Subject: leg exoskeleton for our walking trials

Hello,

We run the gait laboratory of a rehabilitation hospital. People with a weak thigh muscle, often after polio, walk here with a brace that keeps the knee locked straight. That is tiring and looks stiff. We need a wearable exoskeleton for the left leg, from thigh to foot. It should carry the knee while the leg bears weight and let it bend as the leg swings through. We'd order 20 a year, each fitted to one wearer.

Wearers weigh up to 75 kg. That puts 42 N m on the knee at every step and 82 N m in a stumble, and up to 72 N m on the ankle. Under a normal step the knee may give by 12 degrees at most. In swing it should resist with no more than 5 N m, and it must bend at least 85 degrees for sitting. The ankle needs 15 degrees up and down. All this must work with a flat battery. A trial lasts half a million steps.

It goes over trousers and into the wearer's own laced shoe. Our first wearer takes size 43, with the ankle axis 105 mm above the floor and the knee 390 mm above that. Please make this length settable over 30 mm, from 385 mm up. Nothing on the leg may reach higher than 320 mm above the knee, and it mustn't creep along the leg. Without the shoe, everything should weigh 3.3 kg.

We want to record the knee's angle and the motion of shank and foot for 6 hours on a charge. Our chargers give 19 V on a 5.5 x 2.1 mm plug. Use is dry, with dust and lint.

We can pay 9,000 euros apiece. A small orthopaedic machine shop will make them. It has no money for moulds or dies, and one fitter for assembly.

Kind regards

# The design

## What a step puts into the frame

The knee carries 42 N m at each step and 82 N m in a stumble. Two thigh cuffs 150 mm apart turn that into 280 N and 547 N each (42 and 82 N m / 0.15 m). The ankle carries up to 72 N m. Support and release must both work without current.

## Holding the knee, and letting it go

**1. Springs and a latch, no motor.** A knee motor would draw current at every step and leave the wearer unsupported on a flat battery. A self-locking gear would hold, but then the knee couldn't swing freely. So springs carry the load, and electricity only measures and lifts a latch.

**2. One frame, on the outside.** A second set of bars inside the leg would add about 160 cm³ of aluminium, or 0.45 kg, before any joint. The mass target rules it out. The price is twist: 280 N, 84 mm inside the upper cuff's root, twists the thigh bar with 24 N m. This bar is therefore 25 x 12 mm, where the shank's is 10 mm thick.

**3. A knee whose centre moves.** A single pin is cheaper, but the natural knee rolls, and the cuffs would rub up and down. Two crossed links, 45 and 50 mm between pivots, move the turning centre by 16 mm, back and up, from straight to 96 degrees. They lie on either side of 10 mm blocks. A polyurethane block of 15 x 10 x 8 mm ends extension.

**4. A strut behind the knee, with two springs in series.** Its lever is 45 mm with the knee straight and 50 mm at 12 degrees. With 30 mm, a normal step would need 1,400 N, and the stance spring meets its stop at 1,320 N. The strut's forks stand midway between the links, so its thrust doesn't bend them.

- Swing spring: a coil of 18 to 69 N over 92 mm. It resists with 3.5 N m at most (69 N x 50 mm).
- Stance spring: 46 disc springs of 20 mm, 355 to 1,320 N over 10 mm. Their number sets the stiffness, and they take 68 mm.

A stumble gives 82 N m / 0.050 m = 1,640 N. I size the metal stop for 1,700 N.

**5. A pawl that shuts by itself.** Its tooth drops through a window in the outer cylinder, over the inner cylinder's rim, and load must then pass through the discs. Three ratchet grooves at 3 mm pitch catch a landing up to about 12 degrees short of straight. The tooth presses on the window's curved edge with about 1,700 N / (8 x 1.6 mm) = 133 MPa, which 7075 bears. The rim sees more, so the inner cylinder is case-hardened 16MnCr5 and the pawl hardened O1. A loaded pawl stays shut. Once it is lifted, a split spring ring slides under the tooth and keeps it off the ratchet until the knee starts to straighten.

**6. Three ways to release.** A 1.5 mm wire from the foot takes up the pawl at 7.5 degrees of dorsiflexion and has it clear at 10, without current. A 5 W solenoid can lift it too. For sitting, a finger can do it through a window in the hood. The sheath ends in a sprung plunger, which limits the pull on a loaded pawl to 18 N.

## Ankle and shoe

**7. Two disc stacks in one ankle strut.** The upper stack gives 350 to 1,490 N over 12.6 mm as the shin leans forward. At 18 degrees that is 1,490 N x 44 mm = 66 N m, and the stop takes the rest. The soft lower stack holds the toes up with 93 N x 36 mm = 3.3 N m at neutral. The strut passes outside the bar, 26 mm from the foot lever's middle, and tilts the lever with 39 N m. Two steel-backed thrust washers of 30 mm take this. For the same reason the ankle bar is 14 mm thick below its bracket.

**8. Steel under the heel.** At 72 N m, the sole plate's tip, 115 mm ahead of the ankle, carries 630 N. Beside the stirrup's leg that gives 630 N x 60 mm / (42 x 4²/6 mm³) = 340 MPa, and about 190 MPa in a normal step of 40 N m. Aluminium 7075 would crack in the stirrup's bends of 8 mm inner radius. A carbon laminate would be lighter, but needs a mould for each wearer. Price and tooling decide for a bent plate of hardened 420 steel, 4 mm thick, under a printed nylon insert.

## Fitting a wearer

**9. Cuffs.** Four 5 mm aluminium bands go round the back of the leg, with 38 mm straps in front. The thigh bands flare from 48 to 60 mm at the root, where a 4 mm plate and four M5 screws clamp them. Foam pads 62 mm wide spread the load of the lower three straps.

**10. Length.** Shank and ankle bars overlap in a clamp with a slot, from 382 to 420 mm.

**11. Electronics.** The belt carries controller, charger and a 7.4 V, 2 Ah pack: 14.8 Wh / 2.2 W = 6.7 hours. A Hall sensor reads the outer link, which turns 77 degrees while the knee turns 96, so the controller converts. Shank and foot carry inertial units. Three leads slide through a guide at the frame's top, so that their loops pay out in sitting. The solenoid's plug has three pins and the sensors' have four, so no sensor can be put on battery voltage.

## Making 20 a year without moulds

- Bars, blocks, brackets, foot lever: milled from 7075-T6, with rounded inner corners for the cutter.
- Cylinders, caps, rods, glands: turned. Fine threads close the ankle strut and the knee strut's inner cylinder; a key screw holds the knee strut's cap.
- Links, stirrup, cable anchor: laser-cut 420 steel, hardened; the last two are bent.
- Bands: laser-cut 7075 sheet, rolled. Every bend runs one way.
- Covers, cases, shoe insert: powder-printed PA12, so the insert can change with its wearer.
- Foam, felt and webbing: cut flat, then bonded or sewn.
- Bought: disc springs, lined bushes, thrust washers, shoulder screws, solenoid, angle sensor, battery, M8 connectors, wire and sheath.

## Assembly and service

1. Build the knee, picking washers for 0.04 mm of end play at each pivot.
2. Screw on the bars, set the length, and fit ankle block, foot lever and stirrup.
3. Fit bands, liners, straps and pads, then the knee's cover and angle sensor.
4. Close both struts on the bench, then pin them in.
5. Fit the knee shield, waist unit, inertial units and leads. Swage the wire's last nipple once it is threaded through.
6. Set the release angle at the M6 adjuster, about 2 degrees a turn, with the power off.

Each strut comes off with two pins or two shoulder screws. For the knee strut, the release wire and solenoid lead are freed as well.

## Check against the brief

- Knee load, 42 and 82 N m: springs and stop are sized for it. Frame to be tested: I estimate 115 MPa at the thigh bar's holes in a normal step (225 MPa in a stumble), about 130 MPa at the ankle bar's, and up to 185 MPa at a thigh band's root if its plate helps little. A landing bent by more than about 12 degrees isn't caught: how far the ratchet must reach for a stumble is still to be settled.
- Ankle, 72 N m: to be tested with the frame.
- Give under a step, 12 degrees: not shown yet. Discs 5.4 mm and lost motion 2 mm make 9 degrees; 10 if the tooth lands between two grooves. Flex of frame, straps and foam has to be added; above 2 degrees, the stance spring must be stiffer.
- Swing resistance, 5 N m: 3.5 N m from the spring; friction to be tested.
- Sitting, 85 degrees: 96 by design, once the pawl has been lifted; with a flat battery a finger does that. To be tested with the release sheath covered.
- Ankle, 15 degrees each way: met, 18 up and 20 down.
- Flat battery: support needs no current, release isn't proven yet. The wire releases, but only once the knee is pressed straight and the ankle reaches 10 degrees of dorsiflexion; whether each wearer manages that is to be tested, and the adjuster reset if not. Leaning forward in standing can release a straight knee too, and nothing holds it once it bends. A safeguard must be found before anyone walks in it.
- Half a million steps: to be tested on a rig.
- Length, 30 mm from 385: met, 382 to 420 mm.
- Height, 320 mm above the knee: met, 282 mm.
- Creep, and fit over trousers and in the size 43 shoe: to be tested on wearers.
- Mass, 3.3 kg: missed. I estimate 3.8 kg; the steel sole plate is part of the reason. Bars and bands must get thinner wherever the frame test shows strength to spare, and then pass it again. They weigh about 1 kg together and can't lose half of that, so a question to the laboratory: would up to 3.8 kg do for the trials?
- Six hours: 6.7 by calculation, but only from a new pack, fully used. Six take 13.2 of its 14.8 Wh, so draw and aged capacity must be measured, and the pack enlarged if they fall short. The charger takes 15 to 24 V.
- Dust: to be tested. A felt wiper seals the knee strut up to 67 degrees; in sitting its mouth is open, and needs a cover if lint gets in.
- 9,000 euros, one fitter: not costed. Parts must be priced and assembly hours estimated; 20 a year leave 2.6 weeks each (52 / 20). Laser-cut bands, printed covers, bought springs and the steel sole plate keep the price down.

The release sheath loops well out ahead of the knee and behind the calf, and can snag. Its ends are swaged into threaded fittings, so a snag draws no wire. It can still pull the wearer over, so both loops must be covered before release, with no gap left to the leg. A test with the covers on has to show that the knee still swings within 5 N m and bends 85 degrees, and that the wire still releases at 10 degrees. The model doesn't have these covers yet, and its bars and bands haven't been thinned.

design.py (build123d, millimetres) builds the pieces and their assembly, and ends with product, the parts list, where each made piece names the folder of its shop programs. Part 1 of 4:

FILE: design.py
"""Knee-ankle-foot exoskeleton for the left leg, with a two-stiffness knee strut and a sprung ankle.

Frame pieces are drawn as seen from outside: X to the rear, Y up the leg, Z outward from the knee blocks' middle plane.
Turned pieces lie along Z; their profiles are lists of (diameter, z). Outlines are lists of (x, y, corner radius).
"""

import cmath
import functools
import math

from build123d import *


UP = (Align.CENTER, Align.CENTER, Align.MIN)
DOWN = (Align.CENTER, Align.CENTER, Align.MAX)


def polar(start, length, angle):
    return (start[0] + length * math.cos(math.radians(angle)), start[1] + length * math.sin(math.radians(angle)))


def swung(point, angle):
    return polar(polar((0, 0), point[0], angle), point[1], angle + 90)


# ---------------------------------------------------------------- skeleton
ANKLE_HEIGHT = 105
SHANK_LENGTH = 390
SHANK_SHORTER, SHANK_LONGER = 8, 30
LEAN = 16
DORSIFLEXED, DORSAL_STOP, PLANTAR_STOP = 10, 18, 20

# ---------------------------------------------------------------- fits and fasteners
CLEAR = {3: 3.4, 4: 4.5, 5: 5.5, 6: 6.6}
SINK = {3: 6.72, 4: 8.96, 5: 11.2, 6: 13.44}  # ISO 10642
BUTTON = {3: (5.7, 1.65), 4: (7.6, 2.2), 5: (9.5, 2.75), 6: (10.5, 3.3)}  # ISO 7380
KEY = {3: 2, 4: 2.5, 5: 3, 6: 4}
RUN = 0.04  # play of a running fit, taken off the shaft
TIGHT = 0.02  # interference of a pressed pin
LEAD, TONGUE_LEAD = 0.4, 0.6  # lead-in chamfers; the larger is on plates that enter a fork
CIRCLIP = {5: (4.8, 0.7, 0.6), 8: (7.6, 0.9, 0.8)}  # DIN 471: groove, its width, thickness
PIVOT, BUSH = 8, 10
WASHER_D, WASHER_T = 19, 0.5  # picked from 0.4 to 0.6 thick to set each end play; one thickness here
NUT_HEAD, NUT_PINS, NUT_PIN_D = 2, 6.5, 2.5
BUMPER_D, BUMPER_GLUE, BUMPER_L, BUMPER_SEAT = 6, 0.4, 5, 4.5  # an ankle bumper sinks right into its pocket, and the metal stop follows 1.5 degrees on

# ---------------------------------------------------------------- uprights
BAR_W, BAR_T = 25, 10
THIGH_T = 12  # the cuffs twist the thigh upright with 24 N m at each step: 115 MPa at its holes
ANKLE_T, ANKLE_STEP, ANKLE_STEP_R = 14, 111, 3  # below its bracket the strut bends the ankle upright sideways with 23 N m
SEAT_W, SEAT_L, SEAT_R, SEAT_PLAY = 20, 52, 4.5, 0.06
THIGH_X = 6  # the thigh upright stands this far behind the shank's
THIGH_ENDS, THIGH_SEAT_SCREWS, THIGH_BRACKET_SCREWS = (28, 280), (38, 63), (200, 222)  # from the knee
THIGH_CLIPS, HOLDER_SCREWS = (100, 142), (250, 273)
SHANK_ENDS, SHANK_SEAT_SCREWS, CLAMP_SCREWS = (178, 344), (309, 334), (188, 208)  # from the ankle
SHANK_CLIPS = (280,)
ANKLE_ENDS, ANKLE_SEAT_SCREWS, ANKLE_BRACKET_SCREWS = (34, 245), (44, 69), (100, 120)
TONGUE = 45
CLAMP_W, CLAMP_ENDS, CLAMP_BACK, CLAMP_DEEP = 36, (178, 232), 5, 17
NUT_PLATE_W, NUT_PLATE_L, NUT_PLATE_T, NUT_TRACK_DEEP = 13, 34, 6, 6

# ---------------------------------------------------------------- four-bar knee, from the knee's centre
BLOCK_T, NUT_SEAT = 10, 5.5
LINK_T, LINK_END, LINK_WAIST, LINK_BLEND = 5, WASHER_D, 16, 10
END_PLAY = 0.04  # set at each pivot with the picked washers: a tilted link bears on them and on the nut's head before its bush's edges touch
OUTER_TOP, OUTER_FOOT = (2, 14), (-25, -22)  # pivots of the outer link
INNER_TOP, INNER_FOOT = (-14, 10), (16, -30)  # pivots of the inner link
OUTER_LINK, INNER_LINK = math.dist(OUTER_TOP, OUTER_FOOT), math.dist(INNER_TOP, INNER_FOOT)
KNEE_EYE = (34, -50)
# A horn of the lower block meets the extension bumper, on a ray from where the links cross: 4.7 MPa at 20 N m, a fifth of its height at 1.9 J
LINKS_CROSS, HORN_ANGLE, HORN_FACE, KNEE_BUMPER_H, BULGE_ROOM = (-7.5, 1), 138, (21, 36), 8, 2.2
BEAD_D, BEAD_DEEP, BEAD_PLAY = 5, 1.7, 0.2  # a bead keys the bumper into the upper block


def at_stop(out, up=0):
    return polar(polar(LINKS_CROSS, out, HORN_ANGLE), up, HORN_ANGLE - 90)


BEAD_AT = at_stop(sum(HORN_FACE) / 2, KNEE_BUMPER_H + BEAD_DEEP)
UPPER_BLOCK = [(-22, -2, 10), (8, -2, 14), (21, 11, 14), (21, 72, 3), (-9, 72, 3), (-9, 41, 8), (*at_stop(HORN_FACE[1], 17), 6), (*at_stop(HORN_FACE[1], KNEE_BUMPER_H), 1),
               (*at_stop(HORN_FACE[0] - BULGE_ROOM, KNEE_BUMPER_H), BULGE_ROOM), (*at_stop(HORN_FACE[0] - BULGE_ROOM, -1), 8)]
LOWER_BLOCK = [(*at_stop(HORN_FACE[1] + 0.5), 1), (-45, 5, 40), (-35, -30, 12), (-15, -37, 8), (-15, -90, 3), (15, -90, 3), (15, -74, 12), (43.5, -56, 9.5), (43.5, -40.5, 9.5), (26, -40.5, 5.5),
               (26, -20, 9.5), (-26, -8, 12), (-26, 9, 10), (*at_stop(HORN_FACE[0] - 0.5), 1)]
COVER_AT, COVER_D, COVER_Z, COVER_T, COVER_WALL, COVER_SKIRT, POST_D = (-9, -2), 66, 18, 3.5, 2, 4, 7
CAP_AT, CAP_D, CAP_H, CAP_SCREW_SEAT = (-3, 17), 47, 7.5, 3.5
SKIRT_NOTCH_AT, SKIRT_NOTCH = (22, -6), 18  # clears the magnet arm at full flexion
COVER_SCREW_ANGLES = (125, 0)
COVER_SCREWS = [polar(CAP_AT, 19, angle) for angle in COVER_SCREW_ANGLES]
# A shield lies between the links and the knee; its front wall overlaps the horn and keeps fingers and cloth from the stop
SHIELD_AT, SHIELD_R, SHIELD_T, SHIELD_Z, SHIELD_WALL, SHIELD_TAB, SHIELD_POST, SHIELD_RECESS = (-2, -1), 45.5, 2.6, -14, (126, 238), 14, 12, 4
SHIELD_WALL_T, SHIELD_TAB_AT = 1.6, sum(THIGH_SEAT_SCREWS) / 2
KNEE_PAD_D, KNEE_PAD_T = 62, 5
SENSOR_D, SENSOR_H, SENSOR_NOSE, SENSOR_NOSE_W, SENSOR_Z, SENSOR_PLAY = 20, 6, 27, 6, 19.5, 0.25
MAGNET_D, MAGNET_H = 6, 2.5
ARM_W, ARM_H, ARM_GAP, ARM_FOOT, ARM_SCREWS = 10, 6.5, 3, 10.5, (14, 22)

# ---------------------------------------------------------------- ankle, from its axis
FORK_Z, FORK_BACK, FORK_RAILS, FORK_STEP, FORK_ROOF, FORK_TIP = -5, -26, -17, 32, 18, -16
FORK_MID, FORK_GAP, FORK_NUT, FORK_LEAD = -15, 10.06, 17.5, 1
# The strut crosses outside the upright and tilts the lever with up to 39 N m, which puts 16 MPa on two steel-backed thrust washers.
THRUST_OD, THRUST_ID, THRUST_T, THRUST_SEAT, THRUST_DEEP = 30, 16, 1.5, 30.2, 1  # ISO 6525
ANKLE_PAD_D, ANKLE_PAD_T = 32, 3
ANKLE_BLOCK = [(-12, FORK_TIP, 15), (12, FORK_TIP, 15), (22, FORK_ROOF, 6), (22, 30, 6), (15, 42, 10), (15, 78, 3), (-15, 78, 3), (-15, 42, 10), (-22, 30, 6), (-22, FORK_ROOF, 6)]
ANKLE_BUMPERS = (-17, 17)
LEVER_T = 9
LEVER_Z = FORK_MID + LEVER_T / 2
FOOT_EYE, TAIL_PIN = (-48, -20), (24, -22)  # the tail moves along the release wire, to within 11 degrees at the release
STOP_R = FORK_ROOF - BUMPER_L + BUMPER_SEAT  # both stop faces of the foot lever touch this circle
DORSAL_FACE, PLANTAR_FACE = LEAN + DORSAL_STOP - DORSIFLEXED, LEAN - DORSIFLEXED - PLANTAR_STOP
STOP_APEX = polar((0, 0), STOP_R / math.cos(math.radians(DORSAL_FACE - PLANTAR_FACE) / 2), 90 + (DORSAL_FACE + PLANTAR_FACE) / 2)
FOOT_LEVER = [(-60, -31, 11), (31, -31, 8), (*polar(polar((0, 0), STOP_R, 90 + PLANTAR_FACE), 24, PLANTAR_FACE), 3),
              (*STOP_APEX, STOP_R), (*polar(polar((0, 0), STOP_R, 90 + DORSAL_FACE), -59, DORSAL_FACE), 11)]
STIRRUP_SCREWS = [(-32, -24), (0, -24)]
STIRRUP_X, STIRRUP_T, STIRRUP_R, STIRRUP_W, STIRRUP_H, STIRRUP_HOLE = -16, 4, 8, 60, 62, 6.1
STIRRUP_HEAD, STIRRUP_CORNER, JOGGLE, JOGGLE_ANGLE = 13, 10, 11.8, 35  # it stands clear of the ankle bone, and hugs the heel cup in the shoe
STIRRUP_Y = -LEVER_Z + LEVER_T
PLATE_OUT, PLATE_IN, PLATE_TIP, PLATE_TOE, INSERT_SCREWS = 21, 63, 45, -99, [(16, 38), (-2, 30), (-2, 50)]  # the stirrup's sole plate
WIRE_ANGLE, WIRE_FREE = 58, 56  # the release wire, from the tail post to its anchor
ANCHOR_AT, ANCHOR_ANGLE = swung(polar(TAIL_PIN, WIRE_FREE, WIRE_ANGLE), -LEAN), WIRE_ANGLE - LEAN
ANCHOR_T, ANCHOR_R, ANCHOR_W, ANCHOR_H, ANCHOR_SCREWS = 2, 3, 16, 27, [(0, 26), (11, 26)]
ANCHOR_NOSE, ANCHOR_NOSE_R = -5, 6  # the base's front end clears the plantar cylinder at the ankle's metal stop
ANCHOR_ROOT = polar(ANCHOR_AT, -ANCHOR_T - ANCHOR_R, ANCHOR_ANGLE)
ANCHOR_BASE = [(*polar(ANCHOR_ROOT, ANCHOR_W / 2, ANCHOR_ANGLE + 90), 0), (*polar(polar(ANCHOR_ROOT, ANCHOR_W / 2, ANCHOR_ANGLE + 90), -3, ANCHOR_ANGLE), 1.5),
               (37, 33, 8), (ANCHOR_NOSE, 33, ANCHOR_NOSE_R), (ANCHOR_NOSE, 19, ANCHOR_NOSE_R), (34, 19, 5), (*polar(polar(ANCHOR_ROOT, ANCHOR_W / 2, ANCHOR_ANGLE - 90), -12, ANCHOR_ANGLE), 5),
               (*polar(ANCHOR_ROOT, ANCHOR_W / 2, ANCHOR_ANGLE - 90), 0)]

# ---------------------------------------------------------------- struts: places along them count from the upper eye
BARREL, BORE, CAP_THREAD, FINE = 30, 26, 27, 1
EYE_R, EYE_W, EYE_SHANK, EYE_SHANK_W = 9, 10, 16, 14
CLEVIS_W, CLEVIS_GAP, CLEVIS_R, CLEVIS_THROAT, CLEVIS_SHANK, PIN_HEAD, PIN_HEAD_T = 19, 10.3, 7.5, 14, 24, 12, 2  # the knee strut's forks
FORK_NOSE, FORK_CONE_D, FORK_CONE_L = 12, 24.4, 20  # seated, only this cone enters the cylinder's mouth, with 3 mm of room all round
FLANGE_AT, BARREL_AT, FLOOR_AT, RELIEF, VENT_D, VENT_AT = 9.5, 12, 20, 1.5, 2, 7
KNEE_VENT, KNEE_VENT_AT, CAP_KEY_AT = 3, 10.3, 16  # a key screw clocks the cap
ANVIL_D, CAP_KEY_DEEP, COATED_RUN = 10, 6, 0.08  # the rod meets the cap's anvil at full flexion
ROOT = 1.4  # a relief or a thread's chamfer lies this much under the thread
STAND_OFF, BOSS_D, EYE_PLAY = 16, 18, 0.1  # bosses reach out to the ankle strut's eyes
STUD_L, STUD_THREAD, STUD_THREAD_L, STUD_NECK, STUD_NECK_L, STUD_HEAD, STUD_HEAD_H = 20, 6, 11, 4.58, 2.6, 13, 5.5  # shoulder screw ISO 7379
BOSS_Z = FORK_Z + STAND_OFF - EYE_W / 2 - EYE_PLAY
STUD_SEAT = STUD_L - EYE_W - 2 * EYE_PLAY
DISC_OD, DISC_ID = 20, 10.2  # DIN 2093
# Each stack is preloaded to 15% of its cone height, and meets a metal stop before 80%; walking works the stiff ones to about 45%.
STIFF_T, SOFT_T = 1.1, 0.5  # series A and C
STANCE_DISCS, STANCE_STACK, STANCE_STROKE = 46, 68, 10  # 71.3 free: 355 to 1320 N, 210 N m/rad at the knee
DORSAL_DISCS, DORSAL_STACK = 48, 71  # 74.4 free: 350 to 1490 N, 40 N m at 10 degrees
SOFT_DISCS, SOFT_STACK = 28, 29.5  # 32.2 free: 93 to 253 N
GUIDE, GUIDE_BUSH, GUIDE_BUSH_L, CHAMBER = 10, 12, 10, 21
# No disc touches aluminium: the ankle's stacks stand on washers of hardened strip (54 HRC), and a split liner of it guides the long stack's rims
DISC_SEAT_OD, DISC_SEAT_ID, DISC_SEAT_T, DISC_LINER_T, DISC_LINER_ARC = 20.7, 14, 1, 0.3, 357
ROD_THREAD, ROD_THREAD_L = 6, 9
BRACKET_T, THIGH_RAILS, SHANK_RAILS = 5, 5, 6.5

KNEE_STRUT, KNEE_STRUT_TILT, SWING_STROKE = 286, 4, 92
THIGH_EYE = polar(KNEE_EYE, KNEE_STRUT, 90 - KNEE_STRUT_TILT)
THIGH_BRACKET = [(-12, 190, 4), (27, 190, 4), (35, 228, 4.5), (63, 228, 7), (63, 246, 9), (42, 246, 10), (14, 233, 10), (-12, 233, 4)]
MOUTH_AT, RING_AT, RING_D, RING_L = 182, 66, 33, 3
WIPER_AT, WIPER_W, WIPER_T, WIPER_SQUEEZE, WIPER_ARC = 176, 3, 1, 0.2, 358  # felt, bonded into its groove and then oiled
RIM_AT = FLOOR_AT + SWING_STROKE
SLEEVE_D, SLEEVE_BORE, SLEEVE_L, SKIRT, SKIRT_BORE, BULKHEAD = 25.9, 23, 101, 42, 21.6, 3
# The rim and three ratchet grooves catch a landing up to 12 degrees short of straight; further bent, the knee is in swing and runs free.
RATCHET_GROOVES, RATCHET_PITCH, RATCHET_ROOT, RATCHET_LAND, RATCHET_FLOOR = 3, 3, 23.6, 0.6, 0.4
# A split ring grips the sleeve with 2 N of friction and has 3 mm of lost motion. Once the pawl is lifted, 2 degrees of flexion draw it under the tooth, which it holds
# off the ratchet for as long as the knee bends, whatever the ankle does. Extension draws it back and arms the lock; a tooth that is down stops it
SHUTTER_T, SHUTTER_L, SHUTTER_TRAVEL, SHUTTER_ARC, SHUTTER_FREE, SHUTTER_ROOM = 0.5, 16, 3, 346, 4, 27.2
SHUTTER_MOUTH, SHUTTER_LEAD = 26.6, 1  # a lead-in, by which the sleeve centres and spreads the loose ring
KNEE_CUP_D, CUP_TAPER, CUP_TAPER_L = 25.7, 1.6, 3  # the gland fills wiper and mouth up to 67 degrees, which is all of walking
CUP_D, CUP_THREAD, CUP_SPIGOT, CUP_L, CUP_DEEP, SPANNER_R, SPANNER_D, SPANNER_DEEP = 25.5, 24, 8, 33, 15, 9.5, 3, 2.5
COLLAR_AT, COLLAR_D, COLLAR_T = RIM_AT + SKIRT + BULKHEAD + STANCE_STACK, 20.4, 3
ROD_STEM, ROD_PILOT, TOMMY_D, TOMMY_AT = STANCE_STACK + BULKHEAD + 2, 7, 2.5, 4  # the pilot's shoulder stops on the bulkhead; a tommy bar holds each rod
SWING_WIRE, SWING_OD, SWING_COILS, SWING_PRELOAD = 1.6, 21, 16.5, 32  # 18 to 69 N
# The spring runs on a mandrel and in the skirt. Between them 2.7 of its diameters at most are free, so it stays straight
MANDREL_D, MANDREL_L, MANDREL_FLANGE, MANDREL_NOSE, SKIRT_MOUTH, SKIRT_LEAD = 17, 39.5, 1.5, 3, 23, 2
SWING_AT, SWING_FITTED = FLOOR_AT + MANDREL_FLANGE, SWING_STROKE + SKIRT - MANDREL_FLANGE

# The rod has 17 mm of dorsal travel, of which 12.6 are used at the bumper and 13.7 at the metal stop.
ANKLE_STRUT, DORSAL_FLOOR = 167.4, 13  # between the eyes, with the ankle neutral; the upper stack stands in a pocket of the cap
SHANK_EYE = (34, 130)
ANKLE_BRACKET = [(-18, 91, 4), (18, 91, 6), (44, 124, 10), (44, 142, 10), (-18, 129, 4)]
SLIDER_D, SLIDER_T, SLIDER_L, ANKLE_ROD_D, LIFTER_D, LIFTER_T, ROD_SPIGOT = 20.1, 2.5, 43, 8, 13.5, 3, 24
DORSAL_AT = DORSAL_FLOOR + DISC_SEAT_T
SHOULDER_AT = DORSAL_AT + DORSAL_STACK + SLIDER_T
PLANTAR_AT = SHOULDER_AT + LIFTER_T + SLIDER_T
THREAD_L = FLOOR_AT - BARREL_AT
DORSAL_L, DORSAL_BORE, DORSAL_WAIST = SHOULDER_AT + THREAD_L - BARREL_AT, 21, 27
GLAND_THREAD, GLAND_SPIGOT, GLAND_HEAD = 22, 7, 4
SEAM, SEAM_D = (THREAD_L + 1.5, THREAD_L + 4.5), 28  # the ring groove where the two ankle cylinders meet
PLANTAR_L = LIFTER_T + SLIDER_T + SOFT_STACK + DISC_SEAT_T + GLAND_SPIGOT

# ---------------------------------------------------------------- selector
SELECTOR_AT, SELECTOR_L, SELECTOR_STEP, SELECTOR_D = RING_AT + RING_L, 33, 12, 36
LUG_W, LUG_OUT, SLOT_W, SLOT_FLOOR, KEY_FACE, KEY_HOLE, SPRING_HOLE = 16, 33, 8.2, 17, 19.5, 4.1, 4.5
SHEATH_LUG, WIRE_LUG_OUT = (-17, -7), 30
# The strut's load holds the pawl shut: it lifts only while the knee is pressed straight.
PAWL_X, PAWL_AT, PAWL_T, PAWL_PIN, PAWL_OPEN, PAWL_MOST = 22, 92, 8, 4, 10, 20
TOOTH_X, TOOTH_BACK, TOOTH_LAND, TOOTH_RAMP, TOOTH_TOP, TOOTH_FACE, PAWL_PAD, PAWL_FLANK = -10.1, -8.8, 0.3, 2.2, -12, -18, -1.5, -0.5
PAWL_WIRE, PAWL_SPRING_Y, PAWL_SEAT_D, PAWL_SEAT_DEEP = (6, 16.5), 9, 5, 3
PAWL = [(TOOTH_X, TOOTH_FACE, 0), (-2, TOOTH_FACE, 2), (4.5, -7, 4), (4.5, PAWL_PAD, 2.2), (13.5, PAWL_PAD, 0.8), (13.5, 1.5, 1), (6, 4, 2.5), (11.5, 21, 3.5), (2.2, 21, 3.5),
        (PAWL_FLANK, 12, 1), (PAWL_FLANK, 5, 2.5), (-4.4, 2.5, 3), (-4.4, TOOTH_TOP, 2.2), (TOOTH_BACK, TOOTH_TOP, 0), (TOOTH_BACK, TOOTH_FACE + TOOTH_RAMP, 2.2),
        (TOOTH_X, TOOTH_FACE + TOOTH_LAND, 0)]
WINDOW_AT, WINDOW_L, WINDOW_W, WINDOW_R = PAWL_AT - TOOTH_TOP, 9, 11.5, 1.6
PAWL_SPRING_WIRE, PAWL_SPRING_OD, PAWL_SPRING_COILS, PAWL_SPRING_FREE, PAWL_SPRING_FITTED = 0.3, 4, 8, 16, 7.6  # 12 to 15 N mm on the pawl, against the solenoid's 40
POST_DIA, POST_PIVOT, POST_TOP, POST_HOLE, POST_PLAY, TAIL_POST_H = 7, 5, 3.5, 2.8, 0.1, 24  # the tail post swivels; the pawl's is part of it
WIRE_D, WIRE_HOLE, SHEATH_D, NIPPLE_D, NIPPLE_L = 1.5, 2.2, 5, 4, 4
WIRE_AT, WIRE_Z = SELECTOR_AT + SELECTOR_STEP / 2, 24
# The wire is always taut and slides through the pawl's post; its nipple takes up the pawl at 7.5 degrees of dorsiflexion, and has the tooth clear at 10.
# The adjuster's nuts set that angle, at 2 degrees a turn. Set right in, it keeps the nipple off the post up to the dorsal stop, and the solenoid alone releases.
# A threaded fitting is swaged on each end of the sheath, so a pull on its loop draws no wire: the adjuster below, a ferrule above.
ADJUSTER_D, ADJUSTER_HEAD, ADJUSTER_L, ADJUSTER_OUT, SHEATH_SEAT, SWAGE_D, FERRULE_L = 9, 13, 18, 11, 10, 6.8, 7
SHEATH_CLIP_SCREW, SHEATH_CLIP_T, SHEATH_CLIP_W, SHEATH_EYE, SHEATH_EYE_D, SHEATH_EYE_BORE, SHEATH_SLANT = 224, 3.5, 10, (0, 238, 14), 11, 6, -22  # the sheath slides through a clip on the shin
# The sheath ends in a sprung plunger, which gives way to a loaded pawl and limits the pull on it to 18 N, at any setting of the adjuster.
STOP_D, STOP_NECK, STOP_HEAD_D, STOP_HEAD, STOP_TRAVEL, STOP_BORE, STOP_TAP, STOP_DRILL = 8, 9, 12, 14, 9, 4.6, 8.5, 11
OVERLOAD_WIRE, OVERLOAD_OD, OVERLOAD_COILS, OVERLOAD_FREE, OVERLOAD_FITTED = 0.9, 11.5, 5, 26, 19  # 8 to 18 N
RETURN_WIRE, RETURN_OD, RETURN_COILS, RETURN_FREE, RETURN_FITTED = 0.45, 4.3, 54, 82, 36  # draws the wire back through its sheath: 6 N at the release, 4 at the plantar stop
COIL_L, COIL_W, COIL_H, COIL_T, COIL_AXIS, COIL_HOLES = 30, 16, 14, 1.2, 7.9, 15
PLUNGER_D, PUSH_PIN, PUSH_END, PLUNGER_END, SOLENOID_STROKE, SOLENOID_X = 5.5, 2, 35, 26, 3, 33
SOLENOID_AT = PAWL_AT - PAWL_PAD / math.cos(math.radians(PAWL_OPEN)) - (SOLENOID_X - PAWL_X - PUSH_PIN / 2) * math.tan(math.radians(PAWL_OPEN)) + PUSH_END
HOOD_WALL, HOOD_OUT, HOOD_TOP, HOOD_END, HOOD_SCREWS = 2.5, 44, 66, 178, [(29, 86), (29, 98)]
GUARD_OUT, GUARD_END, GUARD_Z, FINGER_END = 40, 82, 31, 86  # a guard covers the post; a finger releases the pawl through a window, 8 deep
COIL_LEAD, LEAD_TIE_AT = (28.5, 4), 173  # the lead leaves along the strut, in the lee of the hood, which bears on a seat

# ---------------------------------------------------------------- cuffs
BAND_T, BAND_H, BAND_FRONT, BAND_FLAT, BAND_STEP, BAND_CORNER = 5, 48, 29, 36, 3, 5
BAND_WINDOW, WIDE_WINDOW, BAND_BRIDGE = 22, 30, 3  # two windows lighten the inner half, where the bending is least
# The thigh bands carry the knee's moment: each flares to a taller root, which a plate and two rows of screws clamp to the whole width of the upright
ROOT_FLARE, ROOT_FLAT, ROOT_SCREWS = 12, 41, (7, 15)
ROOT_PLATE_W, ROOT_PLATE_H, ROOT_PLATE_T, ROOT_PLATE_R = 27, 44, 4, 5
CUFF_SCREW, RIVET_AT, RIVET_APART, RIVET_HOLE, BAND_SLOT_AT, BAND_SLOT_W, BAND_SLOT_L = 12, 7, 10, 4.2, 8, 5, 40
STRAP_T, STRAP_W, STRAP_LAP, STRAP_TIP, TAIL_ANGLE = 1.5, 38, 15, 4, 25
CLOSURE_T, CLOSURE_L, WAIST_CLOSURE_W, WAIST_CLOSURE_H = 2.5, 80, 50, 100  # hook-and-loop tape, mated
STRAP_TURN = BAND_T / 2 + 0.5
LINER_T, LINER_H, LINER_BACK, LINER_HOLE = 5, 52, 11, 11
PAD_T, PAD_H, PAD_ANGLE, PAD_CORNER, LINING_T = 12, 62, 150, 14, 1
# height above the ankle, x of the upright, its inner face, corner and back radius of the band, the strap's straight side and front, rise of the pad
CUFFS = {"upper thigh": (SHANK_LENGTH + 250, THIGH_X, THIGH_T, 60, 86, 0, 24, None),
         "lower thigh": (SHANK_LENGTH + 100, THIGH_X, THIGH_T, 40, 76, 12, 0, 2),
         "upper calf": (SHANK_LENGTH - 110, 0, BAR_T, 40, 62, 0, 0, 10),
         "lower calf": (SHANK_LENGTH - 245, 0, 2 * BAR_T, 40, 46, 0, 0, 10)}
SIDE_PAD_AT, SIDE_PAD_W, SIDE_PAD_H, SIDE_PAD_T = (-2, 175), 52, 80, 6

# ---------------------------------------------------------------- sensors and their leads
UNIT_L, UNIT_W, UNIT_H, UNIT_R, UNIT_WALL, UNIT_FLOOR, UNIT_BOARD_Z = 38, 30, 10, 4, 1.8, 1.5, 3
UNIT_SCREWS, UNIT_SOCKET_Y = [(-8, -8), (8, -8)], 3
# Each plug lies inside a closed snout, and its lead leaves through a grommet and is tied outside. The lids are bedded in silicone sealant
SNOUT_END, SNOUT_W, SNOUT_BORE, SNOUT_FLOOR, GROMMET_AT, GROMMET_T, GROMMET_W, GROMMET_HOLE = 29.5, 12, 7, 2.5, 25, 3, 9, 3
SHANK_SNOUTS, FOOT_SNOUTS = (-1, 1), (1,)
UNIT_BOARD_L, UNIT_BOARD_W, BOARD_T, BOARD_R, BOARD_HOLE = 33.5, 25.5, 1.6, 2, 3.2
SHANK_UNIT, FOOT_UNIT, SPACER_L = (0, 152), (0, -15), 8
LEAD_D, TIE_AT, TIE_TOP = 3.2, 34, 4.8
TIE_BAR = [(29, 0, 0), (31, 0, 0.5), (32, 2, 0), (36, 2, 0), (36.5, 0.5, 0), (38, 0.5, 0.5), (38, TIE_TOP, 1.5), (29, TIE_TOP, 0)]
SADDLE_L, SADDLE_W, SADDLE_H, SADDLE_LEAD, SADDLE_GROOVE, SADDLE_SQUEEZE = 22, 9, 6, 6, 3.6, 0.4
SADDLE_SLANTS = (30, -30, 15)  # they throw the leads' loops forward, close to the leg
HOLDER = [(-8, 243, 4), (27, 243, 6), (55, 263, 6), (55, 282, 4), (-8, 282, 4)]
HOLDER_T, HOLDER_SEAT, GRIP_T = 10, 4, 5
GRIP = [(10.5, 264, 3), (54, 264, 3), (54, 282, 3), (10.5, 282, 3)]
GRIP_SCREWS = [(14.5, 273), (49, 277)]
GUIDE_D, GRIP_LEADS = 4.5, [((21, 273), 0), ((27.5, 273), 0), ((40.5, 273), 35)]  # bore, middle and slant of the guides that the leads slide in

# ---------------------------------------------------------------- waist unit
WAIST_X, WAIST_Y, WAIST_Z = -188, -33, 957
WAIST_FLAT, WAIST_CORNER, WAIST_SIDE, WAIST_LAP = 108, 66, 150, 60
GIRDLE_T, GIRDLE_H, BELT_T, BELT_H, BELT_RISE = 1, 152, 1, 110, 45
POUCH_T, POUCH_R, POUCH_SEAM, TAPE_W, TAPE_X, TAPE_SEAM = 1, 3, 11, 10, 30, 15
CASE_W, CASE_L, CASE_H, CASE_R, CASE_WALL, LID_T = 76, 162, 29, 5, 1.6, 2.5
LID_SCREWS = [(x, y) for y in (5.5, CASE_L - 5.5) for x in (-32.5, 32.5)]
MAIN_AT, MAIN_W, MAIN_L, MAIN_Z = 82, 70, 72, 18
TRAY_Z, TRAY_T, CASE_BOSS = 14.2, 1, 8.4  # a tray keeps the board's pins off the battery, which has 2.2 of room for its tape and to swell
MAIN_SCREWS = [(x, y) for y in (-31, 31) for x in (-31, 31)]
PACK_W, PACK_L, PACK_T, PACK_LEAD_X = 50, 62, 10.4, -17
SOCKETS, PANEL_Z, SWITCH_X, JACK_X = (-18, 0, 18), 19, 0, 19
SOCKET_HOLE, SOCKET_FACE, SOCKET_TAIL, PLUG_L, BOOT_L = 10.2, 3, 15, 42, 26  # M8 circular connector, IEC 61076-2-104

# ---------------------------------------------------------------- foot
FOOT_Y, HEEL_BED, BALL_BED, ARCH_X, BALL_X = 69, 26, 14, -60, -150
INSERT_HEEL_X, INSERT_R, INSERT_TOE, INSERT_BALL, INSERT_WALL, INSERT_T, INSERT_TIP, INSERT_CUP = 17, 33.5, -140, 40, 2, 7, 4, 26
ARCH_SLOPE = math.degrees(math.atan2(HEEL_BED - BALL_BED, ARCH_X - BALL_X))
# level, toe, heel, outer and inner side at the ball, outer and inner side at the heel
SHOE = [(8, -223, 60, 15, 121, 28, 106), (28, -224, 62, 15, 121, 28, 106), (44, -216, 62, 18, 118, 27, 106), (57, -182, 61, 24, 114, 22, 106),
        (73, -138, 59, 29, 108, 21, 105), (92, -110, 56, 36, 102, 27, 104), (118, -86, 54, 41, 97, 32, 103), (146, -66, 52, 43, 95, 34, 102)]
LEATHER = 2.5
COLLAR = [(-58, 150, 0), (-48, 65, 12), (26, 65, 24), (50, 99, 14), (66, 99, 0), (66, 150, 0)]
LACES = [(-126, 79), (-112, 90), (-100, 102), (-89, 114), (-79, 127)]


# ================================================================ sketches
def outline(corners, plane=Plane.XY):
    """A polygon whose corners are rounded one by one."""
    points = [Vector(c[0], c[1]) for c in corners]
    arcs = []
    for k, corner in enumerate(corners):
        back, on = (points[k - 1] - points[k]).normalized(), (points[(k + 1) % len(points)] - points[k]).normalized()
        half = math.acos(max(-1, back.dot(on))) / 2
        reach, rise = corner[2] / math.tan(half), corner[2] / math.sin(half) - corner[2]
        arcs.append((points[k] + back * reach, points[k] + (back + on).normalized() * rise if corner[2] else None, points[k] + on * reach))
    with BuildSketch(plane) as sketch:
        with BuildLine():
            for before, (start, middle, end) in zip(arcs[-1:] + arcs, arcs):
                Line(before[2], start)
                if middle is not None:
                    ThreePointArc(start, middle, end)
        make_face()
    return sketch.sketch


def half_section(outside, inside=None):
    """Half of a turned piece, between its outer profile and its bore or axis."""
    inside = inside or [(0, outside[0][1]), (0, outside[-1][1])]
    with BuildSketch(Plane.XZ) as sketch:
        Polygon(*[(d / 2, z) for d, z in outside + inside[::-1]], align=None)
    return sketch.sketch


def strip(steps, t, start=(0, 0), heading=0, plane=Plane.XY):
    """The edge of a bent strip, t thick to the left. A step is a straight length or (inner radius, angle to the left)."""
    here = start
    with BuildSketch(plane) as sketch:
        with BuildLine():
            Line(here, polar(here, t, heading + 90))
            for step in steps:
                if isinstance(step, tuple):
                    r, angle = (step[0] + t if step[1] > 0 else -step[0]), step[1]
                    centre = polar(here, r, heading + 90)
                    for side in (r, r - t):
                        ThreePointArc(*[polar(centre, side, heading - 90 + angle * f) for f in (0, 0.5, 1)])
                    heading += angle
                    here = polar(centre, r, heading - 90)
                elif step:
                    for side in (here, polar(here, t, heading + 90)):
                        Line(side, polar(side, step, heading))
                    here = polar(here, step, heading)
            Line(here, polar(here, t, heading + 90))
        make_face()
    return sketch.sketch


def level(z):
    return Plane.XY.offset(z)


def on_top(points, z):
    return [Pos(x, y, z) for x, y in points]


def underneath(points, z):
    return [Pos(x, y, z) * Rot(180, 0, 0) for x, y in points]


def in_line(heights, x=0):
    return [(x, y) for y in heights]


def box_corners(x0, x1, y0, y1, r):
    return [(x0, y0, r), (x1, y0, r), (x1, y1, r), (x0, y1, r)]


def cuff_holes(cuff):
    across, up = ROOT_SCREWS
    return [(a * across, b * up) for a in (-1, 1) for b in (-1, 1)] if "thigh" in cuff else in_line((-CUFF_SCREW, CUFF_SCREW))


def cuff_screws(cuff, origin=0):
    return [(x, CUFFS[cuff][0] - origin + y) for x, y in cuff_holes(cuff)]


def unit_screws(middle):
    return [(middle[0] + x, middle[1] + y) for x, y in UNIT_SCREWS]


# ================================================================ uprights
THIGH_HOLES = {6: in_line(THIGH_SEAT_SCREWS + THIGH_BRACKET_SCREWS), 5: cuff_screws("lower thigh", SHANK_LENGTH) + cuff_screws("upper thigh", SHANK_LENGTH),
               3: in_line((SHIELD_TAB_AT, *THIGH_CLIPS, *HOLDER_SCREWS))}
SHANK_HOLES = {6: in_line(SHANK_SEAT_SCREWS), 5: cuff_screws("upper calf"), 3: in_line(SHANK_CLIPS), CLEAR[6]: in_line(CLAMP_SCREWS)}
ANKLE_HOLES = {6: in_line(ANKLE_SEAT_SCREWS + ANKLE_BRACKET_SCREWS), 5: cuff_screws("lower calf"), 3: unit_screws(SHANK_UNIT)}


def upright(seat_end, free_end, holes, thick):
    """A bar with a tongue for a 20 mm joint seat; its outer face is at z = 0."""
    way, tongue, bar = math.copysign(1, free_end - seat_end), (SEAT_W - SEAT_PLAY) / 2, (BAR_W - SEAT_PLAY) / 2
    side = [(tongue, seat_end, SEAT_R + 0.5), (tongue, seat_end + way * (TONGUE + 1), 8), (bar, seat_end + way * (TONGUE + 9), 8), (bar, free_end, 5)]
    with BuildPart() as part:
        extrude(outline(side + [(-x, y, r) for x, y, r in side[::-1]]), thick, dir=(0, 0, -1))
        for d, places in holes.items():
            with Locations(*places):
                Hole(d / 2)
    return part.part


def make_thigh_upright():
    return upright(*THIGH_ENDS, THIGH_HOLES, THIGH_T)


def make_shank_upright():
    return upright(*SHANK_ENDS[::-1], SHANK_HOLES, BAR_T)


LENGTH_SLOT = CLAMP_SCREWS[0] - SHANK_SHORTER, CLAMP_SCREWS[1] + SHANK_LONGER
NUT_TRACK = box_corners(-NUT_PLATE_W / 2 - 0.25, NUT_PLATE_W / 2 + 0.25, LENGTH_SLOT[0] - 8, LENGTH_SLOT[1] + 20, 3.5)
LENGTH_CLAMP = box_corners(-CLAMP_W / 2, CLAMP_W / 2, *CLAMP_ENDS, 3)


def make_ankle_upright():
    low, high = LENGTH_SLOT
    with BuildPart() as part:
        add(upright(*ANKLE_ENDS, ANKLE_HOLES, ANKLE_T))
        extrude(outline(box_corners(ANKLE_STEP, SHANK_LENGTH, -2 * ANKLE_T, -BAR_T, ANKLE_STEP_R), Plane.YZ), BAR_W, both=True, mode=Mode.SUBTRACT)
        with BuildSketch():  # slot that sets the shank's length
            with Locations((0, (low + high) / 2)):
                SlotCenterToCenter(high - low, CLEAR[6], rotation=90)
        extrude(amount=-BAR_T, mode=Mode.SUBTRACT)
        extrude(outline(NUT_TRACK, level(-BAR_T)), NUT_TRACK_DEEP, dir=(0, 0, 1), mode=Mode.SUBTRACT)
    return part.part


def make_length_clamp():
    with BuildPart() as part:
        extrude(outline(LENGTH_CLAMP, level(-CLAMP_DEEP)), CLAMP_DEEP + CLAMP_BACK, dir=(0, 0, 1))
        Box(BAR_W, 4 * CLAMP_ENDS[1], CLAMP_DEEP, align=DOWN, mode=Mode.SUBTRACT)
        with Locations(*in_line(CLAMP_SCREWS)):
            Hole(CLEAR[6] / 2)
        with Locations((0, SHEATH_CLIP_SCREW)):
            Hole(1.5)
    return part.part


NUT_PLATE_HOLES = in_line([y - sum(CLAMP_SCREWS) / 2 for y in CLAMP_SCREWS])


def make_nut_plate():
    with BuildPart() as part:
        with BuildSketch():
            RectangleRounded(NUT_PLATE_W, NUT_PLATE_L, 4)
        extrude(amount=NUT_PLATE_T)
        with Locations(*NUT_PLATE_HOLES):
            Hole(3)
    return part.part


def bracket(corners, x, screws, rails, lead=0):
    """A plate that straddles an upright and carries a strut's upper end; it seats at z = 0."""
    with BuildPart() as part:
        extrude(outline(corners, level(-rails)), rails + BRACKET_T, dir=(0, 0, 1))
        if lead:
            chamfer(part.edges().filter_by(Plane.XY), lead)
        with Locations((x, screws[0])):
            Box(BAR_W, 200, rails, align=DOWN, mode=Mode.SUBTRACT)
        with Locations(*on_top(in_line(screws, x), BRACKET_T)):
            CounterSinkHole(CLEAR[6] / 2, SINK[6] / 2, counter_sink_angle=90)
    return part.part


def make_thigh_bracket():
    with BuildPart() as part:
        add(bracket(THIGH_BRACKET, THIGH_X, THIGH_BRACKET_SCREWS, THIGH_RAILS, TONGUE_LEAD))
        with Locations((*THIGH_EYE, BRACKET_T)):
            CounterSinkHole(BUSH / 2, BUSH / 2 + LEAD, counter_sink_angle=90)
    return part.part


def make_shank_bracket():
    with BuildPart() as part:
        add(bracket(ANKLE_BRACKET, 0, ANKLE_BRACKET_SCREWS, SHANK_RAILS))
        with Locations((*SHANK_EYE, BOSS_Z + BAR_T)):
            Cylinder(BOSS_D / 2, BOSS_Z + BAR_T - BRACKET_T, align=DOWN)
            CounterSinkHole(PIVOT / 2, PIVOT / 2 + LEAD, STUD_SEAT, 90)
            Hole(STUD_THREAD / 2)
    return part.part


# ================================================================ knee
UPPER_SEAT = box_corners(THIGH_X - SEAT_W / 2, THIGH_X + SEAT_W / 2, THIGH_ENDS[0], THIGH_ENDS[0] + SEAT_L, SEAT_R)
LOWER_SEAT = box_corners(-SEAT_W / 2, SEAT_W / 2, SHANK_ENDS[1] - SHANK_LENGTH - SEAT_L, SHANK_ENDS[1] - SHANK_LENGTH, SEAT_R)
UPPER_SEAT_SCREWS = in_line(THIGH_SEAT_SCREWS, THIGH_X)
LOWER_SEAT_SCREWS = in_line([y - SHANK_LENGTH for y in SHANK_SEAT_SCREWS])


def knee_block(corners, seat, screws, outer_pivot, inner_pivot):
    """Each pivot is a blind seat for the bearing nut on its link's side, and a countersink on the other."""
    face = BLOCK_T / 2
    with BuildPart() as part:
        extrude(outline(corners), face, both=True)
        chamfer(part.edges().filter_by(Plane.XY), TONGUE_LEAD)
        extrude(outline(seat), face, dir=(0, 0, -1), mode=Mode.SUBTRACT)
        with Locations(*on_top(screws, face)):
            CounterSinkHole(CLEAR[6] / 2, SINK[6] / 2, counter_sink_angle=90)
        with Locations(*on_top([inner_pivot], face), *underneath([outer_pivot], -face)):
            CounterSinkHole(CLEAR[5] / 2, SINK[5] / 2, counter_sink_angle=90)
        with Locations(*on_top([outer_pivot], face), *underneath([inner_pivot], -face)):
            CounterSinkHole(PIVOT / 2, PIVOT / 2 + LEAD, NUT_SEAT, 90)
    return part.part


def make_upper_knee_block():
    with BuildPart() as part:
        add(knee_block(UPPER_BLOCK, UPPER_SEAT, UPPER_SEAT_SCREWS, OUTER_TOP, INNER_TOP))
        with Locations(*COVER_SCREWS):
            Hole(1.5)
        with Locations(BEAD_AT):
            Hole(BEAD_D / 2)
    return part.part


def make_lower_knee_block():
    with BuildPart() as part:
        add(knee_block(LOWER_BLOCK, LOWER_SEAT, LOWER_SEAT_SCREWS, OUTER_FOOT, INNER_FOOT))
        with Locations((*KNEE_EYE, BLOCK_T / 2)):
            CounterSinkHole(BUSH / 2, BUSH / 2 + LEAD, counter_sink_angle=90)
    return part.part


def make_knee_bumper():
    """Free to bulge on all four sides. Polyurethane of 95 Shore A"""
    inner, outer = HORN_FACE
    with BuildPart() as part:
        with BuildSketch():
            Polygon(at_stop(outer), at_stop(inner), at_stop(inner, KNEE_BUMPER_H), at_stop(outer, KNEE_BUMPER_H), align=None)
            with Locations(BEAD_AT):
                Circle((BEAD_D - BEAD_PLAY) / 2)
        extrude(amount=BLOCK_T)
    return part.part


def link(length, tapped=()):
    with BuildPart() as part:
        with BuildSketch() as bone:
            Rectangle(length, LINK_WAIST, align=(Align.MIN, Align.CENTER))
            with Locations((0, 0), (length, 0)):
                Circle(LINK_END / 2)
            fillet(bone.vertices().filter_by(lambda v: abs(abs(v.Y) - LINK_WAIST / 2) < 0.01), LINK_BLEND)
        extrude(amount=LINK_T)
        with Locations(*on_top([(0, 0), (length, 0)], LINK_T)):
            CounterSinkHole(BUSH / 2, BUSH / 2 + LEAD, counter_sink_angle=90)
        for x in tapped:
            with Locations((x, 0)):
                Hole(1.5)
    return part.part


def make_outer_link():
    return link(OUTER_LINK, ARM_SCREWS)


def make_inner_link():
    return link(INNER_LINK)


def nut_profile(shank):
    d = PIVOT - RUN
    return [(d - 2 * LEAD, -shank), (d, LEAD - shank), (d, 0), (WASHER_D, 0), (WASHER_D, NUT_HEAD - 0.6), (WASHER_D - 1.2, NUT_HEAD)]


KNEE_NUT = NUT_SEAT + LINK_T + 2 * WASHER_T + END_PLAY


def bearing_nut(shank):
    with BuildPart() as part:
        revolve(half_section(nut_profile(shank)), Axis.Z)
        Hole(2.5)
        with Locations((-NUT_PINS, 0), (NUT_PINS, 0)):  # for a pin spanner
            Hole(NUT_PIN_D / 2)
    return part.part


def make_knee_bearing_nut():
    return bearing_nut(KNEE_NUT)


def make_ankle_bearing_nut():
    return bearing_nut(FORK_NUT)


def tube(outside, inside, length):
    with BuildPart() as part:
        with BuildSketch():
            Circle(outside / 2)
            if inside:
                Circle(inside / 2, mode=Mode.SUBTRACT)
        extrude(amount=length)
    return part.part


def make_sliding_washer():
    return tube(WASHER_D, PIVOT + 0.3, WASHER_T)


def make_ankle_washer():
    return tube(THRUST_OD, THRUST_ID, THRUST_T)


def make_bumper():
    return tube(BUMPER_D - BUMPER_GLUE, 0, BUMPER_L)


def make_magnet_arm():
    with BuildPart() as part:
        with BuildSketch():
            with Locations((ARM_SCREWS[1] / 2, 0)):
                SlotCenterToCenter(ARM_SCREWS[1], ARM_W)
        extrude(amount=ARM_H)
        Cylinder(ARM_FOOT, ARM_GAP, align=UP, mode=Mode.SUBTRACT)  # it bridges the bearing nut
        with Locations((0, 0, ARM_H)):
            Cylinder(MAGNET_D / 2 + 0.1, MAGNET_H, align=DOWN, mode=Mode.SUBTRACT)
        with Locations(*on_top([(x, 0) for x in ARM_SCREWS], ARM_H)):
            CounterSinkHole(CLEAR[3] / 2, SINK[3] / 2, counter_sink_angle=90)
    return part.part


def make_knee_cover():
    """A dished guard over the links, on two posts."""
    with BuildPart() as part:
        with BuildSketch(level(COVER_Z - COVER_SKIRT)):
            with Locations(COVER_AT):
                Circle(COVER_D / 2)
            with Locations(CAP_AT):
                Circle(CAP_D / 2 + COVER_WALL)
        extrude(amount=COVER_SKIRT + COVER_T)
        fillet(part.edges().group_by(Axis.Z)[-1], COVER_WALL)
        with BuildSketch(level(COVER_Z)):
            with Locations(COVER_AT):
                Circle(COVER_D / 2 - COVER_WALL)
            with Locations(CAP_AT):
                Circle(CAP_D / 2)
            with Locations(SKIRT_NOTCH_AT):
                Rectangle(SKIRT_NOTCH, SKIRT_NOTCH)
        extrude(amount=-COVER_SKIRT, mode=Mode.SUBTRACT)
        with BuildSketch(level(SENSOR_Z)):
            add(sensor_outline(SENSOR_PLAY, COVER_D / 2))
        extrude(amount=COVER_T, mode=Mode.SUBTRACT)
        with Locations(*on_top(COVER_SCREWS, COVER_Z)):
            Cylinder(POST_D / 2, COVER_Z - BLOCK_T / 2, align=DOWN)
            Hole(CLEAR[3] / 2)
    return part.part


SHIELD_BACK = SHIELD_Z - SHIELD_T
SHIELD_SCREWS = underneath(COVER_SCREWS[:1], SHIELD_BACK + SHIELD_RECESS) + underneath([(THIGH_X, SHIELD_TAB_AT)], SHIELD_BACK)


def make_knee_shield():
    """Stands on a post on the upper block and on a tab on the thigh upright."""
    start, end = SHIELD_WALL
    with BuildPart() as part:
        with BuildSketch(level(SHIELD_BACK)):
            with Locations(SHIELD_AT):
                Circle(SHIELD_R)
            with Locations((THIGH_X, SHIELD_TAB_AT - SHIELD_TAB)):
                SlotCenterToCenter(2 * SHIELD_TAB, SHIELD_TAB, rotation=90)
        extrude(amount=SHIELD_T)
        wall = strip([(SHIELD_R - SHIELD_WALL_T, end - start)], SHIELD_WALL_T, polar(SHIELD_AT, SHIELD_R, start), start + 90, level(SHIELD_Z))
        extrude(wall, COVER_Z - COVER_SKIRT - SHIELD_Z - 0.5, dir=(0, 0, 1))
        for place, top in ((COVER_SCREWS[0], -BLOCK_T / 2), ((THIGH_X, SHIELD_TAB_AT), -THIGH_T)):
            with Locations((*place, top)):
                Cylinder(SHIELD_POST / 2, top - SHIELD_Z, align=DOWN)
        with Locations(*SHIELD_SCREWS):
            CounterSinkHole(CLEAR[3] / 2, SINK[3] / 2, counter_sink_angle=90)
    return part.part


def make_knee_pad():
    return tube(KNEE_PAD_D, 0, KNEE_PAD_T)


def sensor_outline(play, nose):
    with BuildSketch() as sketch:
        with Locations(OUTER_TOP):
            Circle(SENSOR_D / 2 + play)
            Rectangle(SENSOR_NOSE_W + 2 * play, nose, align=(Align.CENTER, Align.MIN))
    return sketch.sketch


def make_sensor_cap():
    with BuildPart() as part:
        with Locations(CAP_AT):
            Cylinder(CAP_D / 2, CAP_H, align=UP)
        fillet(part.edges().group_by(Axis.Z)[-1], 3.5)
        extrude(sensor_outline(SENSOR_PLAY, COVER_D / 2), SENSOR_Z + SENSOR_H + SENSOR_PLAY - COVER_Z - COVER_T, mode=Mode.SUBTRACT)
        with Locations(*COVER_SCREWS):
            Hole(CLEAR[3] / 2)
        with BuildSketch(level(CAP_SCREW_SEAT)):  # open notches for the screws' heads
            for place, angle in zip(COVER_SCREWS, COVER_SCREW_ANGLES):
                with Locations(polar(place, 3, angle)):
                    SlotCenterToCenter(6, 6.5, rotation=angle)
        extrude(amount=CAP_H, mode=Mode.SUBTRACT)
    return part.part


def make_knee_sensor():
    with BuildPart() as part:
        extrude(sensor_outline(0, SENSOR_NOSE), SENSOR_H)
    return part.part


# ================================================================ ankle and foot
ANCHOR_TAP_DEEP = 11
ANKLE_SEAT = box_corners(-SEAT_W / 2, SEAT_W / 2, ANKLE_ENDS[0], ANKLE_ENDS[0] + SEAT_L, SEAT_R)

def make_ankle_block():
    with BuildPart() as part:
        extrude(outline(ANKLE_BLOCK, level(FORK_BACK)), FORK_Z - FORK_BACK, dir=(0, 0, 1))
        with Locations((0, FORK_STEP, FORK_RAILS)):
            Box(60, 60, 20, align=(Align.CENTER, Align.MIN, Align.MAX), mode=Mode.SUBTRACT)
        extrude(outline(ANKLE_SEAT, level(-BAR_T)), BAR_T, dir=(0, 0, -1), mode=Mode.SUBTRACT)
        with Locations((0, FORK_ROOF, FORK_MID)):
            Box(60, 60, FORK_GAP, align=(Align.CENTER, Align.MAX, Align.CENTER), mode=Mode.SUBTRACT)
        with BuildSketch(Plane.YZ):  # lead-in at the fork's mouth
            with Locations((FORK_TIP, FORK_MID)):
                RegularPolygon(FORK_GAP / 2 + FORK_LEAD, 4)
        extrude(amount=BAR_W, both=True, mode=Mode.SUBTRACT)
        with Locations(*on_top(in_line(ANKLE_SEAT_SCREWS), FORK_Z)):
            CounterSinkHole(CLEAR[6] / 2, SINK[6] / 2, counter_sink_angle=90)
        with Locations((0, 0, FORK_Z)):
            CounterSinkHole(PIVOT / 2, PIVOT / 2 + LEAD, FORK_NUT, 90)
        with Locations(*underneath([(0, 0)], FORK_BACK)):
            CounterSinkHole(CLEAR[5] / 2, SINK[5] / 2, counter_sink_angle=90)
        with Locations(*on_top(ANCHOR_SCREWS, FORK_Z)):
            Hole(2, ANCHOR_TAP_DEEP)
        with Locations(*[Pos(x, FORK_ROOF, FORK_MID) * Rot(-90, 0, 0) for x in ANKLE_BUMPERS]):
            Cylinder(BUMPER_D / 2, BUMPER_SEAT, align=UP, mode=Mode.SUBTRACT)
    return part.part


LEVER_HOLES = {6: STIRRUP_SCREWS, 3: unit_screws(FOOT_UNIT)}


def make_foot_lever():
    """Head of the stirrup: the strut's lever in front, two stop faces on top, the release tail behind."""
    with BuildPart() as part:
        extrude(outline(FOOT_LEVER, level(FORK_MID)), LEVER_T / 2, both=True)
        with Locations((*FOOT_EYE, BOSS_Z)):
            Cylinder(BOSS_D / 2, BOSS_Z - LEVER_Z, align=DOWN)
            CounterSinkHole(PIVOT / 2, PIVOT / 2 + LEAD, STUD_SEAT, 90)
            Hole(STUD_THREAD / 2)
        with Locations(*on_top([(0, 0)], LEVER_Z), *underneath([(0, 0)], LEVER_Z - LEVER_T)):  # seats of the thrust washers
            Cylinder(THRUST_SEAT / 2, THRUST_DEEP, align=DOWN, mode=Mode.SUBTRACT)
        with Locations((0, 0, LEVER_Z - THRUST_DEEP)):
            CounterSinkHole(BUSH / 2, BUSH / 2 + LEAD, counter_sink_angle=90)
        with Locations((*TAIL_PIN, LEVER_Z)):
            CounterSinkHole(POST_PIVOT / 2, POST_PIVOT / 2 + LEAD, counter_sink_angle=90)
        for d, places in LEVER_HOLES.items():
            with Locations(*places):
                Hole(d / 2)
    return part.part


STIRRUP_BEND = STIRRUP_R + STIRRUP_T
JOGGLE_ARCS, JOGGLE_SLANT = 2 * STIRRUP_R + STIRRUP_T, math.radians(JOGGLE_ANGLE)
JOGGLE_FLAT = (JOGGLE - JOGGLE_ARCS * (1 - math.cos(JOGGLE_SLANT))) / math.sin(JOGGLE_SLANT)
JOGGLE_H = JOGGLE_ARCS * math.sin(JOGGLE_SLANT) + JOGGLE_FLAT * math.cos(JOGGLE_SLANT)
STIRRUP_STEPS = [STIRRUP_HEAD, (STIRRUP_R, JOGGLE_ANGLE), JOGGLE_FLAT, (STIRRUP_R, -JOGGLE_ANGLE), STIRRUP_H - STIRRUP_HEAD - JOGGLE_H - STIRRUP_BEND, (STIRRUP_R, 90)]
STIRRUP_HOLES = [(x - STIRRUP_X, ANKLE_HEIGHT + y - HEEL_BED) for x, y in STIRRUP_SCREWS]
SOLE_PLATE = [(STIRRUP_W / 2, STIRRUP_BEND, 0), (STIRRUP_W / 2, PLATE_IN, 28), (-STIRRUP_W / 2 - 8, PLATE_IN, 30), (PLATE_TOE, PLATE_TIP, 11), (PLATE_TOE, PLATE_OUT, 11),
              (-STIRRUP_W / 2, PLATE_OUT, 8.5), (-STIRRUP_W / 2, STIRRUP_BEND, 0)]
ARCH_BEND = STIRRUP_R * math.tan(math.radians(ARCH_SLOPE / 2))


def sole_plate(play=0):
    """The stirrup's foot: flat under the heel, and bent down along the shoe's arch."""
    start = polar((ARCH_X - STIRRUP_X, 0), -80 - ARCH_BEND, ARCH_SLOPE)
    with BuildPart() as part:
        with BuildSketch():
            add(outline(SOLE_PLATE))
            if play:
                offset(amount=play)
        extrude(amount=20, both=True)
        extrude(strip([80, (STIRRUP_R, -ARCH_SLOPE), 100], STIRRUP_T, start, ARCH_SLOPE, Plane.XZ), 80, both=True, mode=Mode.INTERSECT)
    return part.part


def stirrup_leg():
    with BuildPart() as part:
        extrude(strip(STIRRUP_STEPS, STIRRUP_T, (-JOGGLE, STIRRUP_H), -90, Plane.YZ), STIRRUP_W / 2, both=True)
        fillet(part.edges().filter_by(Axis.Y).group_by(Axis.Z)[-1], STIRRUP_CORNER)
    return part.part


def make_stirrup():
    """A hardened angle that runs down inside the shoe and carries the ankle's moment from heel to arch; Z is up."""
    with BuildPart() as part:
        add(stirrup_leg())
        with Locations(*through_side(STIRRUP_HOLES)):  # close holes: the screws bear in shear
            Hole(STIRRUP_HOLE / 2)
        add(sole_plate())
        with Locations(*INSERT_SCREWS):
            Hole(1.5)
    return part.part


ANCHOR_STEPS = [(ANCHOR_R, 90), ANCHOR_H - ANCHOR_T - ANCHOR_R]
ANCHOR_HOLE = LEVER_Z + TAIL_POST_H - FORK_Z
ANCHOR_TIP_R = 6


def make_cable_anchor():
    along = (*polar((0, 0), 1, ANCHOR_ANGLE), 0)
    edge_on = Plane(origin=ANCHOR_ROOT, x_dir=along, z_dir=(along[1], -along[0], 0))
    with BuildPart() as part:
        extrude(strip(ANCHOR_STEPS, ANCHOR_T, plane=edge_on), ANCHOR_W / 2, both=True)
        fillet(part.edges().group_by(Axis.Z)[-1].group_by(SortBy.LENGTH)[0], ANCHOR_TIP_R)
        with Locations(Plane(origin=(*ANCHOR_AT, ANCHOR_HOLE), z_dir=along)):
            Hole(CLEAR[6] / 2)
        extrude(outline(ANCHOR_BASE), ANCHOR_T, dir=(0, 0, 1))
        with Locations(*ANCHOR_SCREWS):
            Hole(CLEAR[4] / 2)
    return part.part


def insert_plan(inset):
    heel, ball, back = INSERT_R - inset, INSERT_BALL - inset, INSERT_HEEL_X + INSERT_R - inset
    side = [(back, heel, heel - 1), (ARCH_X, heel, 200), (INSERT_TOE - 15 * inset, ball, 22)]
    return outline(side + [(x, -y, r) for x, y, r in side[::-1]])


def make_shoe_insert():
    """Heel cup and foot bed; Z is up from the floor."""
    tip = HEEL_BED + (BALL_BED - HEEL_BED) * (INSERT_TOE - ARCH_X) / (BALL_X - ARCH_X)
    side = [(60, HEEL_BED, 0), (60, HEEL_BED + INSERT_CUP, 0), (-30, HEEL_BED + INSERT_CUP - 4, 60), (-110, tip + INSERT_TIP + 7, 0), (INSERT_TOE - 1, tip + INSERT_TIP, 0),
            (BALL_X, BALL_BED, 0), (ARCH_X, HEEL_BED, 0)]
    bed = [(70, HEEL_BED + INSERT_T, 0), (70, 90, 0), (-200, 90, 0), (-200, tip + INSERT_TIP - 8.5, 0), (ARCH_X, HEEL_BED + INSERT_T, 100)]
    with BuildPart() as room:
        extrude(insert_plan(INSERT_WALL), 80, dir=(0, 0, 1))
        extrude(outline(bed, Plane.XZ), 60, both=True, mode=Mode.INTERSECT)
        fillet(room.edges().filter_by(lambda e: e.bounding_box().max.Z < 40), 9)
    with BuildPart() as bend:  # room for the stirrup's bend
        with BuildSketch(Plane.YZ):
            Rectangle(STIRRUP_BEND, STIRRUP_BEND, align=Align.MIN)
            with Locations((STIRRUP_BEND, STIRRUP_BEND)):
                Circle(STIRRUP_R - 0.1, mode=Mode.SUBTRACT)
        extrude(amount=STIRRUP_W / 2 + 1, both=True)
    with BuildPart() as part:
        extrude(insert_plan(0), 80, dir=(0, 0, 1))
        extrude(outline(side, Plane.XZ), 60, both=True, mode=Mode.INTERSECT)
        add(room.part, mode=Mode.SUBTRACT)
        with Locations((STIRRUP_X, STIRRUP_Y + JOGGLE - FOOT_Y, HEEL_BED)):
            add(sole_plate(0.6), mode=Mode.SUBTRACT)
            add(bend.part, mode=Mode.SUBTRACT)
            with Locations(*on_top(INSERT_SCREWS, INSERT_T)):
                CounterSinkHole(CLEAR[3] / 2, SINK[3] / 2, INSERT_T, 90)
    return part.part
